**Product**
A single-use 96-well semi-skirted PCR plate: 96 small sample wells in a carrier with a short skirt round its edge.

**Who needs it**
Genetics and diagnostic labs that fill, seal, heat-cycle and discard plates in batches, by hand or robot.

**Must do**
- Hold 200 µl per well, with the surface at least 5 mm below the rim.
- Pass heat through the side wall, where it touches the block, within 1 s.
- Close well by well with adhesive film, heat-seal foil or cap strips.
- Show the fill level; not bind or contaminate the sample.
- Show its orientation to eye and glove; label rows and columns.

**Loads and heat**
- Block 4 to 99 °C. Heated lid 105 °C, pressing with up to 300 N.
- Well mouths shift at most 0.4 mm on the grid between 25 and 105 °C.
- Cap strips: 40 N a cap to push on, in a rack that supports the wells; 25 N to pull off.
- Gripper: 25 N, jaws 20 mm wide, on a flat side band at least 4 mm high.
- Spun at up to 2,250 × g in carriers that support the wells.

**Must fit**
- Microplate grid: 8 × 12 wells at 9 mm, centred.
- Plate adapters: outline 124.26 × 83.97 mm, ±0.25.
- Blocks and racks for 0.2 ml tubes: cone 17° included, 6.0 mm across at 11 mm above the tube's tip, cavity mouths 5.6 to 6.4 mm. Some block tops are wider than the plate; only the wells may touch.
- Caps and taught pipetting robots: bore 5.46 mm at the mouth, 20.2 mm deep, each ±0.10.

**Business**
- 2 million plates a year.
- Factory cost at most $0.70, packed.
- Mass at most 30 g, to limit waste.

**Maker**
A clean-room plastics moulder. One operator per line, no hand assembly. No release agents.

## Design

**What the numbers ask for**

The wells and the carrier want opposite things. A well needs a very thin, clear, inert wall. The carrier must hold a 9 mm grid under a 105 °C lid and survive a gripper.

The lid's 300 N is 3.1 N on each of 96 wells. A cap pushed on is worse, at 40 N on one well. Spinning gives about 10 N a well: 0.2 g of sample, 0.1 g of well and 0.16 g of carrier, at 2,250 × g. Pulling a cap off puts 25 N upward on a single well, so each well must be held in both directions.

**One material or two**

A plate all in polypropylene (PP) is the cheapest to mould, and PP suits the sample. But PP expands about 180 millionths per kelvin. The corner wells sit 58.7 mm from the centre, so over 80 K they move 0.85 mm, against the 0.4 mm allowed. PP also softens from about 90 °C.

Polycarbonate (PC) expands about 68 millionths per kelvin, which gives 0.32 mm, and it stays stiff to about 145 °C. So the frame is PC and the wells are clear medical PP.

A PP sheet joining all the wells would need fewer gates, but it would pull against the PC as it heats. The wells therefore stay separate. Each swells about its own centre, and the frame alone sets the pitch.

**Getting 192 million wells into 2 million frames**

Wells moulded separately would have to be sorted, placed and pressed in, 96 to a plate. The cost aim and the ban on hand assembly rule that out. Instead the frame is the first shot, and all 96 wells are injected through its holes as the second.

**Holding PP in PC without a bond**

PP hardly sticks to PC, and it shrinks about 1.6% as it cools. In a plain 6.3 mm hole it would pull away by 0.05 mm a side and rattle. The lock has to use surfaces that PP shrinks onto.

- Above the deck, a bead 7.3 mm across and 0.3 mm high stands round each hole. The rim's outer lip shrinks onto it, with 0.12 mm of grip on the diameter (1.6% of 7.3).
- Below, a pocket 7.2 mm across and 0.4 mm deep holds a PP collar. The collar overlaps the hole's edge by 0.37 mm a side.
- Three keys, each 1.5 mm wide, interrupt the pocket. The collar closes on their flanks, so the well cannot turn or shift.

The collar's root is about 15 mm long between the keys and 0.4 mm high, or 6 mm². A 25 N cap pull shears it at about 4 MPa; PP yields in shear at about 17 MPa.

Over 80 K the PP gains 0.9% on the PC, so a little under half of the lip's grip remains when hot, before any creep.

**The well, from tip to rim**

The block fixes the outside: a cone of 17° included, 6.0 mm across at 11 mm above the tip. Heat needs roughly t²/α to cross a wall, with α about 0.09 mm²/s for PP. A 0.25 mm wall takes 0.7 s and a 0.35 mm wall takes 1.4 s. The cone is therefore 0.25 mm.

The cone holds only about 117 µl, so the sample also fills part of the neck. The neck is nearly cylindrical, with 0.5° of draft a side. If its outside began at 11 mm, the neck and the cone's top would be 0.35 mm thick, and wider cavities touch that top. It begins at 10.5 mm instead, where the wall is 0.28 mm and takes 0.87 s (0.28²/0.09), so nothing thicker touches the block. At 200 µl the surface is about 6.7 mm below the rim, and the well holds about 350 µl to the brim.

Each well is gated at its tip, so the melt rises evenly round the core. The gate mark sits in a dimple 0.15 mm deep, so that it does not stand out below the tip. The floor is 0.5 mm thick, and 0.35 mm in the dimple.

The rim stands 0.6 mm above the deck, so film presses on 96 separate rings. A solid rim of that height could not be packed through a 0.25 mm cone and would sink where it must seal. The bead cores it out to 0.3 mm under the sealing land. The land is 0.47 mm wide, between a 0.5 mm lead-in for caps and tips and a 0.25 mm edge radius. Each rim has a slight point toward column 12.

**How deep the skirt may go**

In a cavity with a 6.4 mm mouth, the plate sinks until the block's top is 12.34 mm above the tips. The deck's top is 20.1 mm above them, so a skirt deeper than 7.76 mm would land on a wide block. The gripper sets the other limit: a 4 mm band, the radii and a 1.5 mm foot need 6.2 mm. The frame is 7.2 mm high. That leaves a 5.0 mm flat band and 0.56 mm above the block in the worst cavity.

The foot carries the full outline, and the wall above it steps in by 0.6 mm. The inside steps too, so the foot's base stays 1.4 mm thick instead of 2.0 mm.

The skirt's lower edge is 12.9 mm above the tips, and at 200 µl the sample's surface is at 14.0 mm. A coloured skirt would hide the level from the side above about 170 µl, so the frame is moulded in clear PC.

**Deck and skirt thickness**

Deck and skirt are 1.4 mm. The pocket takes 0.4 mm of the deck and leaves 1.0 mm, which is as thin as I want PC to flow across a plate this size. Walls of 2.0 mm would add about 6 g to a 24 g plate and leave no margin under the 30 g limit.

There are no ribs. The lid's force goes down each well into its own cavity, and in the centrifuge the carrier supports the frame through 96 wells. The 77 small holes between the wells save about 0.6 g of PC.

With the gripper at the lowest point of its band, 4 mm below the deck's underside, the skirt sees 25 × 4 / (20 × 1.43²/6) = 15 MPa. PC yields at about 60 MPa.

**What the moulds ask for**

The frame's mould parts at the skirt's lower edge, where the part is widest. Skirt and holes have 1° of draft, and nothing is undercut. The gate is in the back of the foot and is clipped flush.

In the second mould the deck itself shuts off the steel above and below each well. The pocket is open downward, so the collar needs no moving steel. Polished cores and the draft in bore and neck are there to let the wells strip without release agent; the force this takes is to be tested.

The corner at A12 is cut by 6.4 mm, which can be seen and felt. Row letters and column numbers are pad-printed on the deck's flat border. No parts are bought; films, foils and caps are the customer's.

**Order of making**

1. Mould the frame.
2. Move it to the second mould and inject 96 wells.
3. Strip the plate evenly off the cores.
4. Leak-test, print and bag.

**Check against the brief**

- 200 µl, 5 mm below the rim: met, 6.7 mm.
- Heat through the side wall in 1 s: met as drawn, 0.7 s over nearly all of the cone and 0.87 s at its top. A wall of 0.30 mm takes the full 1 s, so core shift may add only 0.02 mm at the top; moulded walls are to be measured, and the cores trued if they exceed it. Filling the rim through the 0.28 mm neck is to be tested. The 0.5 mm floor is slower, at nearly 3 s, over a small area.
- Closures: bore and rims are sized for them; seal quality and rim level to be tested.
- Visible fill level: met up to about 170 µl, through the clear outer wells. Above that the surface is behind the clear skirt; how well 200 µl reads through the stepped foot is to be tested.
- Inert contact: medical PP is chosen for it, but that alone doesn't show it. Binding and leaching to be tested on the grade, cleanliness by batch.
- Orientation: met by the cut corner. Labels: not in the model yet, left to the pad print; legibility on the clear deck to be tested.
- Lid, 300 N: the well's wall bears it if it is shared evenly. Its smallest bare section is the cone above a 5.6 mm mouth: 3.1 N on 4.2 mm² is 0.7 MPa, and PP at 100 °C still yields only at roughly 8 MPa. Creep of the rim at 105 °C is to be tested.
- Grid shift: met, 0.32 mm from expansion.
- Cap push, 40 N: in a rack the wall bears it, at 9.5 MPa in the same section, against a cold yield of about 30 MPa; bending of the rim is to be tested.
- Cap pull, 25 N: met at the collar. Bending of the deck, if the plate is held only by its skirt, is to be tested.
- Gripper: the 5.0 mm band is met, and the skirt bears the grip at 15 MPa; bending of the deck between its holes is to be tested.
- Spinning: 10 N is the average. A corner well also carries skirt and border, about 0.6 g of frame in all, and bears about 20 N by its share, half the 40 N cap load. The overhanging border levers more onto it; that and leaks are to be tested. The plate must not be hung by its skirt.
- Grid, outline and bore: met as drawn; moulded tolerances to be tested.
- Block fit: met, 0.56 mm clear at worst. Tip clearance in customers' blocks to be tested.
- Mass: met, about 24 g.
- Cost: not costed. Moulding the wells in place, thin walls and no bought parts serve it. Cycle time, the number of moulds for 2 million a year and what one operator can tend must be worked out before release, then the cost against $0.70, packed.

Two other weak spots remain. After a 300 N lid, the tapers may need about 43 N to release: 300 × (0.2 − 0.149)/(0.2 + 0.149), at a friction of 0.2. A 25 N gripper cannot pull that, so a person must free the plate first. That stops a lab that runs by robot, and the block fixes the taper. A question for the buyer, to be settled before release: do the robots' cyclers lift the plate out themselves, or can they be fitted with a lifter? And 0.25 mm cones invite short shots and pinholes, which is why every plate is leak-tested.

design.py (build123d, millimetres) builds the pieces and their assembly, and ends with product, the parts list, where each made piece names the folder of its shop programs. Its other words: bodies: what moves as one, the first standing still; joins: how the copies of a body hold; order: each copy with the way it comes from, and how far; carries: the load of its use; yearly: how many are made in a year; spec: the ratings, loads, sizes and flows of such a product.

FILE: design.py
"""96-well semi-skirted PCR plate: thin polypropylene wells moulded into a polycarbonate frame."""

from math import cos, radians, tan

from build123d import *


# Plate: the wells lie on the microplate grid (ANSI/SLAS 4 pitch), centred in the outline
LENGTH, WIDTH, HEIGHT = 124.26, 83.97, 20.7
PITCH, COLUMNS, ROWS = 9, 12, 8
DRAFT = 1

# Frame: the printed row letters and column numbers are left off
FRAME_H = 7.2
WALL = 1.4  # deck, skirt and foot alike
FOOT_H, STEP = 1.5, 0.6
REBATE_H = 0.7  # the inside follows the step
CORNER_R, EDGE_R = 2.4, 0.4
FOOT_R, ROOT_R = 0.2, 0.3  # the step's outer edge and its root
KEY_CUT = 6.4  # the cut corner at A12
SEAT_D, SMALL_HOLE_D = 6.3, 2.5
INSIDE_CORNER_R, INSIDE_R = 0.8, 0.5  # in the skirt's corners and under the deck

# Well: the bore takes 0.2 ml cap strips, and the rim carries film or foil
BORE_D, BORE_DEPTH = 5.46, 20.2
LEAD = 0.5  # lead-in for caps and tips
RIM_D, RIM_H, RIM_R = 7.9, 0.6, 0.25
LOBE_ANGLE, LOBE_R = 20, 1.5  # the rim's slight point toward column 12
# The standard 0.2 ml tube's cone, 17 degrees included: it bears in a cycler block before the tip does
CONE_ANGLE, TIP_R = 8.5, 1.2  # one taper right down to the tip
CONE_D, CONE_H = 6, 11  # the size that blocks are made for
CONE_T = 0.25
NECK_H, NECK_DRAFT = 10.5, 0.5  # begins where the wall is 0.28, so that nothing thicker touches the block
DIMPLE_D, DIMPLE_H, DIMPLE_DRAFT = 0.9, 0.15, 30  # sinks the gate mark in the tip

# Well lock: PP does not bond to PC. It shrinks away from a hole, but tight onto a bead or a key
PP_SHRINKAGE = 0.016
BEAD_D, BEAD_H, BEAD_CHAMFER = 7.3, 0.3, 0.2  # centres the rim, and cores it out to an even 0.3
COLLAR_D, COLLAR_H = 7.2, 0.4  # sunk in the deck's underside, it holds the well down
KEYS, KEY_W = 3, 1.5  # stand in the collar and keep the well from turning or shifting

# Both pieces have their origin in the deck's top face
DECK_Z = HEIGHT - RIM_H
ABOVE = (Align.CENTER, Align.CENTER, Align.MIN)


def run(height, angle):
    """How far a face that leans by angle moves sideways over height."""
    return height * tan(radians(angle))


def outline(inset, radius, z):
    """The plate's outline with its cut corner, inset from the foot's edge, at height z."""
    with BuildSketch() as plan:
        Rectangle(LENGTH, WIDTH)
        chamfer(plan.vertices().sort_by(Axis((0, 0, 0), (1, 1, 0)))[-1], KEY_CUT)
        offset(amount=-inset)
        fillet(plan.vertices(), radius)
    return Pos(0, 0, z) * plan.sketch


def make_bead(shrunk=1):
    """The ring under a rim, before the hole goes through it. In the well its inner side is smaller by shrunk."""
    hole_r, top_r, hole_z = shrunk * SEAT_D / 2, shrunk * (SEAT_D / 2 + BEAD_CHAMFER), BEAD_H - BEAD_CHAMFER
    with BuildPart() as bead:
        with BuildSketch(Plane.XZ):
            Polygon((0, 0), (BEAD_D / 2, 0), (BEAD_D / 2, BEAD_H), (top_r, BEAD_H), (hole_r, hole_z), (0, hole_z), align=None)
        revolve(axis=Axis.Z)
    return bead.part


def make_seat(shrunk=1):
    """The hole for a well, with the collar's pockets between the keys. In the well its diameters are smaller by shrunk."""
    hole_h = WALL + BEAD_H - BEAD_CHAMFER
    with BuildPart() as seat:
        with BuildSketch(Plane.XY.offset(-WALL)):
            Circle(shrunk * COLLAR_D / 2)
            with PolarLocations(COLLAR_D / 2, KEYS):
                Rectangle(COLLAR_D, KEY_W, mode=Mode.SUBTRACT)
        extrude(amount=COLLAR_H)
        with Locations((0, 0, -WALL)):
            Cone(shrunk * (SEAT_D / 2 + run(hole_h, DRAFT)), shrunk * SEAT_D / 2, hole_h, align=ABOVE)
    return seat.part


def make_frame_outside():
    """The foot, the wall that fingers and grippers hold, and the deck with its beads."""
    bead = make_bead()
    with BuildPart() as outside:
        extrude(outline(0, CORNER_R, -FRAME_H), FOOT_H, taper=DRAFT)
        extrude(outline(STEP, CORNER_R - STEP, FOOT_H - FRAME_H), FRAME_H - FOOT_H, taper=DRAFT)
        ledge = outside.faces().filter_by(Plane.XY).sort_by(Axis.Z)[1]
        fillet(ledge.outer_wire().edges(), FOOT_R)
        fillet(ledge.inner_wires()[0].edges(), ROOT_R)
        fillet(outside.edges().group_by(Axis.Z)[-1], EDGE_R)
        with GridLocations(PITCH, PITCH, COLUMNS, ROWS):
            add(bead)
    return outside.part


def make_frame_hollow():
    """The open underside, a seat for each well, and a small hole between each four."""
    seat = make_seat()
    with BuildPart() as hollow:
        extrude(outline(STEP + WALL, INSIDE_CORNER_R, -FRAME_H), FRAME_H - WALL, taper=DRAFT)
        fillet(hollow.edges().group_by(Axis.Z)[-1], INSIDE_R)
        extrude(outline(WALL, CORNER_R - WALL, -FRAME_H), REBATE_H, taper=DRAFT)
        ledge = hollow.faces().filter_by(Plane.XY).sort_by(Axis.Z)[1]
        fillet(ledge.outer_wire().edges(), ROOT_R)
        with GridLocations(PITCH, PITCH, COLUMNS, ROWS):
            add(seat)
        with Locations((0, 0, -WALL)), GridLocations(PITCH, PITCH, COLUMNS - 1, ROWS - 1):
            Cone(SMALL_HOLE_D / 2 + run(WALL, DRAFT), SMALL_HOLE_D / 2, WALL, align=ABOVE)
    return hollow.part


def make_frame():
    outside, hollow = make_frame_outside(), make_frame_hollow()
    with BuildPart() as frame:
        add(outside)
        add(hollow, mode=Mode.SUBTRACT)
    return frame.part


def make_bore():
    """The room for the sample, 200 microlitres in use and 350 to the brim: rounded floor, cone, neck and lead-in."""
    floor_z = RIM_H - BORE_DEPTH
    floor_r = CONE_D / 2 - run(CONE_H - DECK_Z - floor_z, CONE_ANGLE) - CONE_T / cos(radians(CONE_ANGLE))
    cone_h = (BORE_D / 2 - run(BORE_DEPTH - LEAD, NECK_DRAFT) - floor_r) / (run(1, CONE_ANGLE) - run(1, NECK_DRAFT))
    with BuildPart() as bore:
        with BuildSketch(Plane.XZ) as section:
            Polygon((0, floor_z), (floor_r, floor_z), (floor_r + run(cone_h, CONE_ANGLE), floor_z + cone_h),
                    (BORE_D / 2, RIM_H - LEAD), (BORE_D / 2 + LEAD, RIM_H), (0, RIM_H), align=None)
            fillet(section.vertices().group_by(Axis.Y)[0].sort_by(Axis.X)[-1], TIP_R - CONE_T)
        revolve(axis=Axis.Z)
    return bore.part


def make_well_outside():
    """Rim, neck, cone and tip."""
    neck_z, neck_r = NECK_H - DECK_Z, CONE_D / 2 - run(CONE_H - NECK_H, CONE_ANGLE)
    with BuildPart() as outside:
        with BuildSketch() as rim:
            with BuildLine():
                ring = CenterArc((0, 0), RIM_D / 2, LOBE_ANGLE, 360 - 2 * LOBE_ANGLE)
                Polyline(ring @ 1, (RIM_D / 2 / cos(radians(LOBE_ANGLE)), 0), ring @ 0)
            make_face()
            fillet(rim.vertices().sort_by(Axis.X)[-1], LOBE_R)
        extrude(amount=RIM_H)
        fillet(outside.edges().group_by(Axis.Z)[-1], RIM_R)
        with BuildSketch(Plane.XZ) as section:
            Polygon((0, -DECK_Z), (CONE_D / 2 - run(CONE_H, CONE_ANGLE), -DECK_Z), (neck_r, neck_z),
                    (neck_r + run(-neck_z, NECK_DRAFT), 0), (0, 0), align=None)
            fillet(section.vertices().group_by(Axis.Y)[0].sort_by(Axis.X)[-1], TIP_R)
        revolve(axis=Axis.Z)
        with Locations((0, 0, -DECK_Z)):
            Cone(DIMPLE_D / 2, DIMPLE_D / 2 - run(DIMPLE_H, DIMPLE_DRAFT), DIMPLE_H, align=ABOVE, mode=Mode.SUBTRACT)
    return outside.part


def make_well():
    outside, bore = make_well_outside(), make_bore()
    bead, seat = make_bead(1 - PP_SHRINKAGE), make_seat(1 - PP_SHRINKAGE)
    with BuildPart() as well:
        add(outside)
        add(bead, mode=Mode.SUBTRACT)
        add(seat)
        add(bore, mode=Mode.SUBTRACT)
    return well.part


if __name__ == "__main__":
    frame, well = make_frame(), make_well()
    deck = Location((0, 0, DECK_Z))
    assembly = Compound(children=[
        deck * frame,  # Frame-1
        *[deck * place * well for place in GridLocations(PITCH, PITCH, COLUMNS, ROWS)],  # Well
    ])

# In use: pipetted, sealed, gripped by the skirt and pressed into a cycler block by the heated lid
WELLS = [f"Well-{n + 1}" for n in range(COLUMNS * ROWS)]
GRAMS, LID_N, GRIP_N = 24, 300, 25
WEIGHT = round(GRAMS * 9.81 / 1000, 2)
RIM_N = round(LID_N / len(WELLS), 1)  # the lid bears on all rims alike
FRICTION = 0.2  # PP on the polished block, in which the lid wedges the cones
RELEASE_N = round(LID_N * (FRICTION - run(1, CONE_ANGLE)) / (FRICTION + run(1, CONE_ANGLE)))
ESTIMATE = "estimated from usual values for such plates"
ON_SKIRT = {"grip": "Frame-1", "at": [0, STEP - WIDTH / 2, DECK_Z - (FRAME_H - FOOT_H) / 2]}


def on_well(column, row, r, z):
    """Where a tip, film, cap or lid bears on a well, r to the left of its axis. Column and row count from 0 at H1."""
    at = [PITCH * (column - (COLUMNS - 1) / 2) - r, PITCH * (row - (ROWS - 1) / 2), z]
    return {"grip": WELLS[column * ROWS + row], "at": at, "hold": "Frame-1", "source": ESTIMATE}


LAND_R = (BORE_D / 2 + LEAD + RIM_D / 2 - RIM_R) / 2
ON_FLOOR = on_well(0, 0, 0, HEIGHT - BORE_DEPTH)
IN_NECK = on_well(0, 0, BORE_D / 2, HEIGHT - LEAD)
ON_CORNER_RIM = on_well(0, 0, LAND_R, HEIGHT)
ON_MIDDLE_RIM = on_well(COLUMNS // 2, ROWS // 2, LAND_R, HEIGHT)

product = {
    "name": "96-well semi-skirted PCR plate",
    "yearly": 2000000,
    "pieces": {
        "Frame": {"folder": "frame", "material": "PC", "finish": "clear"},
        "Well": {"folder": "well", "material": "PP medical", "finish": "clear"},
    },
    "bodies": {"plate": ["Frame-1", *WELLS]},
    "joins": [[name, "Frame-1", "overmould"] for name in WELLS],
    # The wells are injected through the frame in a second shot and have no way in or out
    "order": [{"put": ["Frame-1"]}, {"put": WELLS, "from": [0, 0, 1], "travel": HEIGHT}],
    "carries": [{"on": WELLS, "newtons": LID_N}],  # the cycler's heated lid
    "spec": {
        "size": [LENGTH, WIDTH, HEIGHT],
        "grams": GRAMS,
        # Cone, bore and length are the 0.2 ml tube's; the neck is slimmer, and the rim is wider than its 7
        "mates": [["Well-1", "tube 0.2"], ["Frame-1", "pitch 9"]],
        "wetted": WELLS,
        "meets": ["water", "ethanol"],
        "range_c": [-80, 120],
        "rcf": 2250,  # in a carrier that supports the cones, never hung by the skirt
        "loads": [{"on": "Frame-1", "newtons": GRIP_N, "way": [0, 1, 0], "at": ON_SKIRT["at"]}],
        "acts": [
            {"act": "lift", "mate": "bench", "from": 0, "to": 30, **ON_SKIRT, "source": "worked",
             "by": ["weight"], "curve": [[0, 0], [0.5, WEIGHT], [30, WEIGHT]]},
            {"act": "pipette into a well", "mate": "tip 200", "from": 0, "to": BORE_DEPTH, **ON_FLOOR,
             "by": ["tip touching the floor"], "curve": [[0, 0], [BORE_DEPTH - 0.2, 0], [BORE_DEPTH, 0.5]]},
            {"act": "press film on", "mate": "adhesive film", "from": 0, "to": 0.2, **ON_MIDDLE_RIM,
             "by": ["adhesive", "the column of rims under the applicator"], "curve": [[0, 0], [0.1, 5], [0.2, 20]]},
            {"act": "plate grip", "mate": "gripper", "from": 0, "to": 0.3, **ON_SKIRT, "source": ESTIMATE,
             "by": ["skirt walls"], "curve": [[0, 0], [0.3, GRIP_N]]},
            {"act": "plate in nest", "mate": "tube 0.2 hole", "from": 0, "to": CONE_H, **ON_SKIRT, "source": ESTIMATE,
             "by": ["weight", "cones in the block"], "curve": [[0, -WEIGHT], [CONE_H - 0.2, -WEIGHT], [CONE_H, 5]]},
            {"act": "heated lid clamp", "mate": "heated lid", "from": 0, "to": 1, **ON_MIDDLE_RIM,
             "source": f"worked: this rim's share of {LID_N} N on {len(WELLS)} rims",
             "by": ["lid's springs", "cone in the block"], "curve": [[0, 0], [0.2, 0.5], [1, RIM_N]]},
            {"act": "plate out of block", "mate": "tube 0.2 hole", "from": CONE_H, "to": 0, **ON_SKIRT, "source": "worked",
             "by": ["weight", "taper friction"], "curve": [[CONE_H, 0], [CONE_H - 0.1, RELEASE_N], [CONE_H - 0.5, WEIGHT], [0, WEIGHT]]},
            {"act": "seal peel", "mate": "adhesive film", "from": 0, "to": PITCH * COLUMNS, **ON_CORNER_RIM,
             "by": ["adhesive on one column of rims after another"],
             "curve": [[0, 0], [PITCH, 15], [2 * PITCH, 10], [PITCH * (COLUMNS - 1), 10], [PITCH * COLUMNS, 0]]},
            # With the film off, cap strips close the wells for storage; the forces are those of one cap
            {"act": "strip cap", "mate": "0.2 ml cap strip", "from": 0, "to": 3, **IN_NECK,
             "by": ["cap's plug in the neck"], "curve": [[0, 0], [0.8, 25], [1.5, 15], [2.8, 17], [3, 40]]},
            {"act": "strip cap off", "mate": "0.2 ml cap strip", "from": 3, "to": 0, **IN_NECK,
             "by": ["cap's plug in the neck"], "curve": [[3, 0], [2.8, 25], [2.4, 15], [0.8, 12], [0, 0]]},
        ],
    },
}
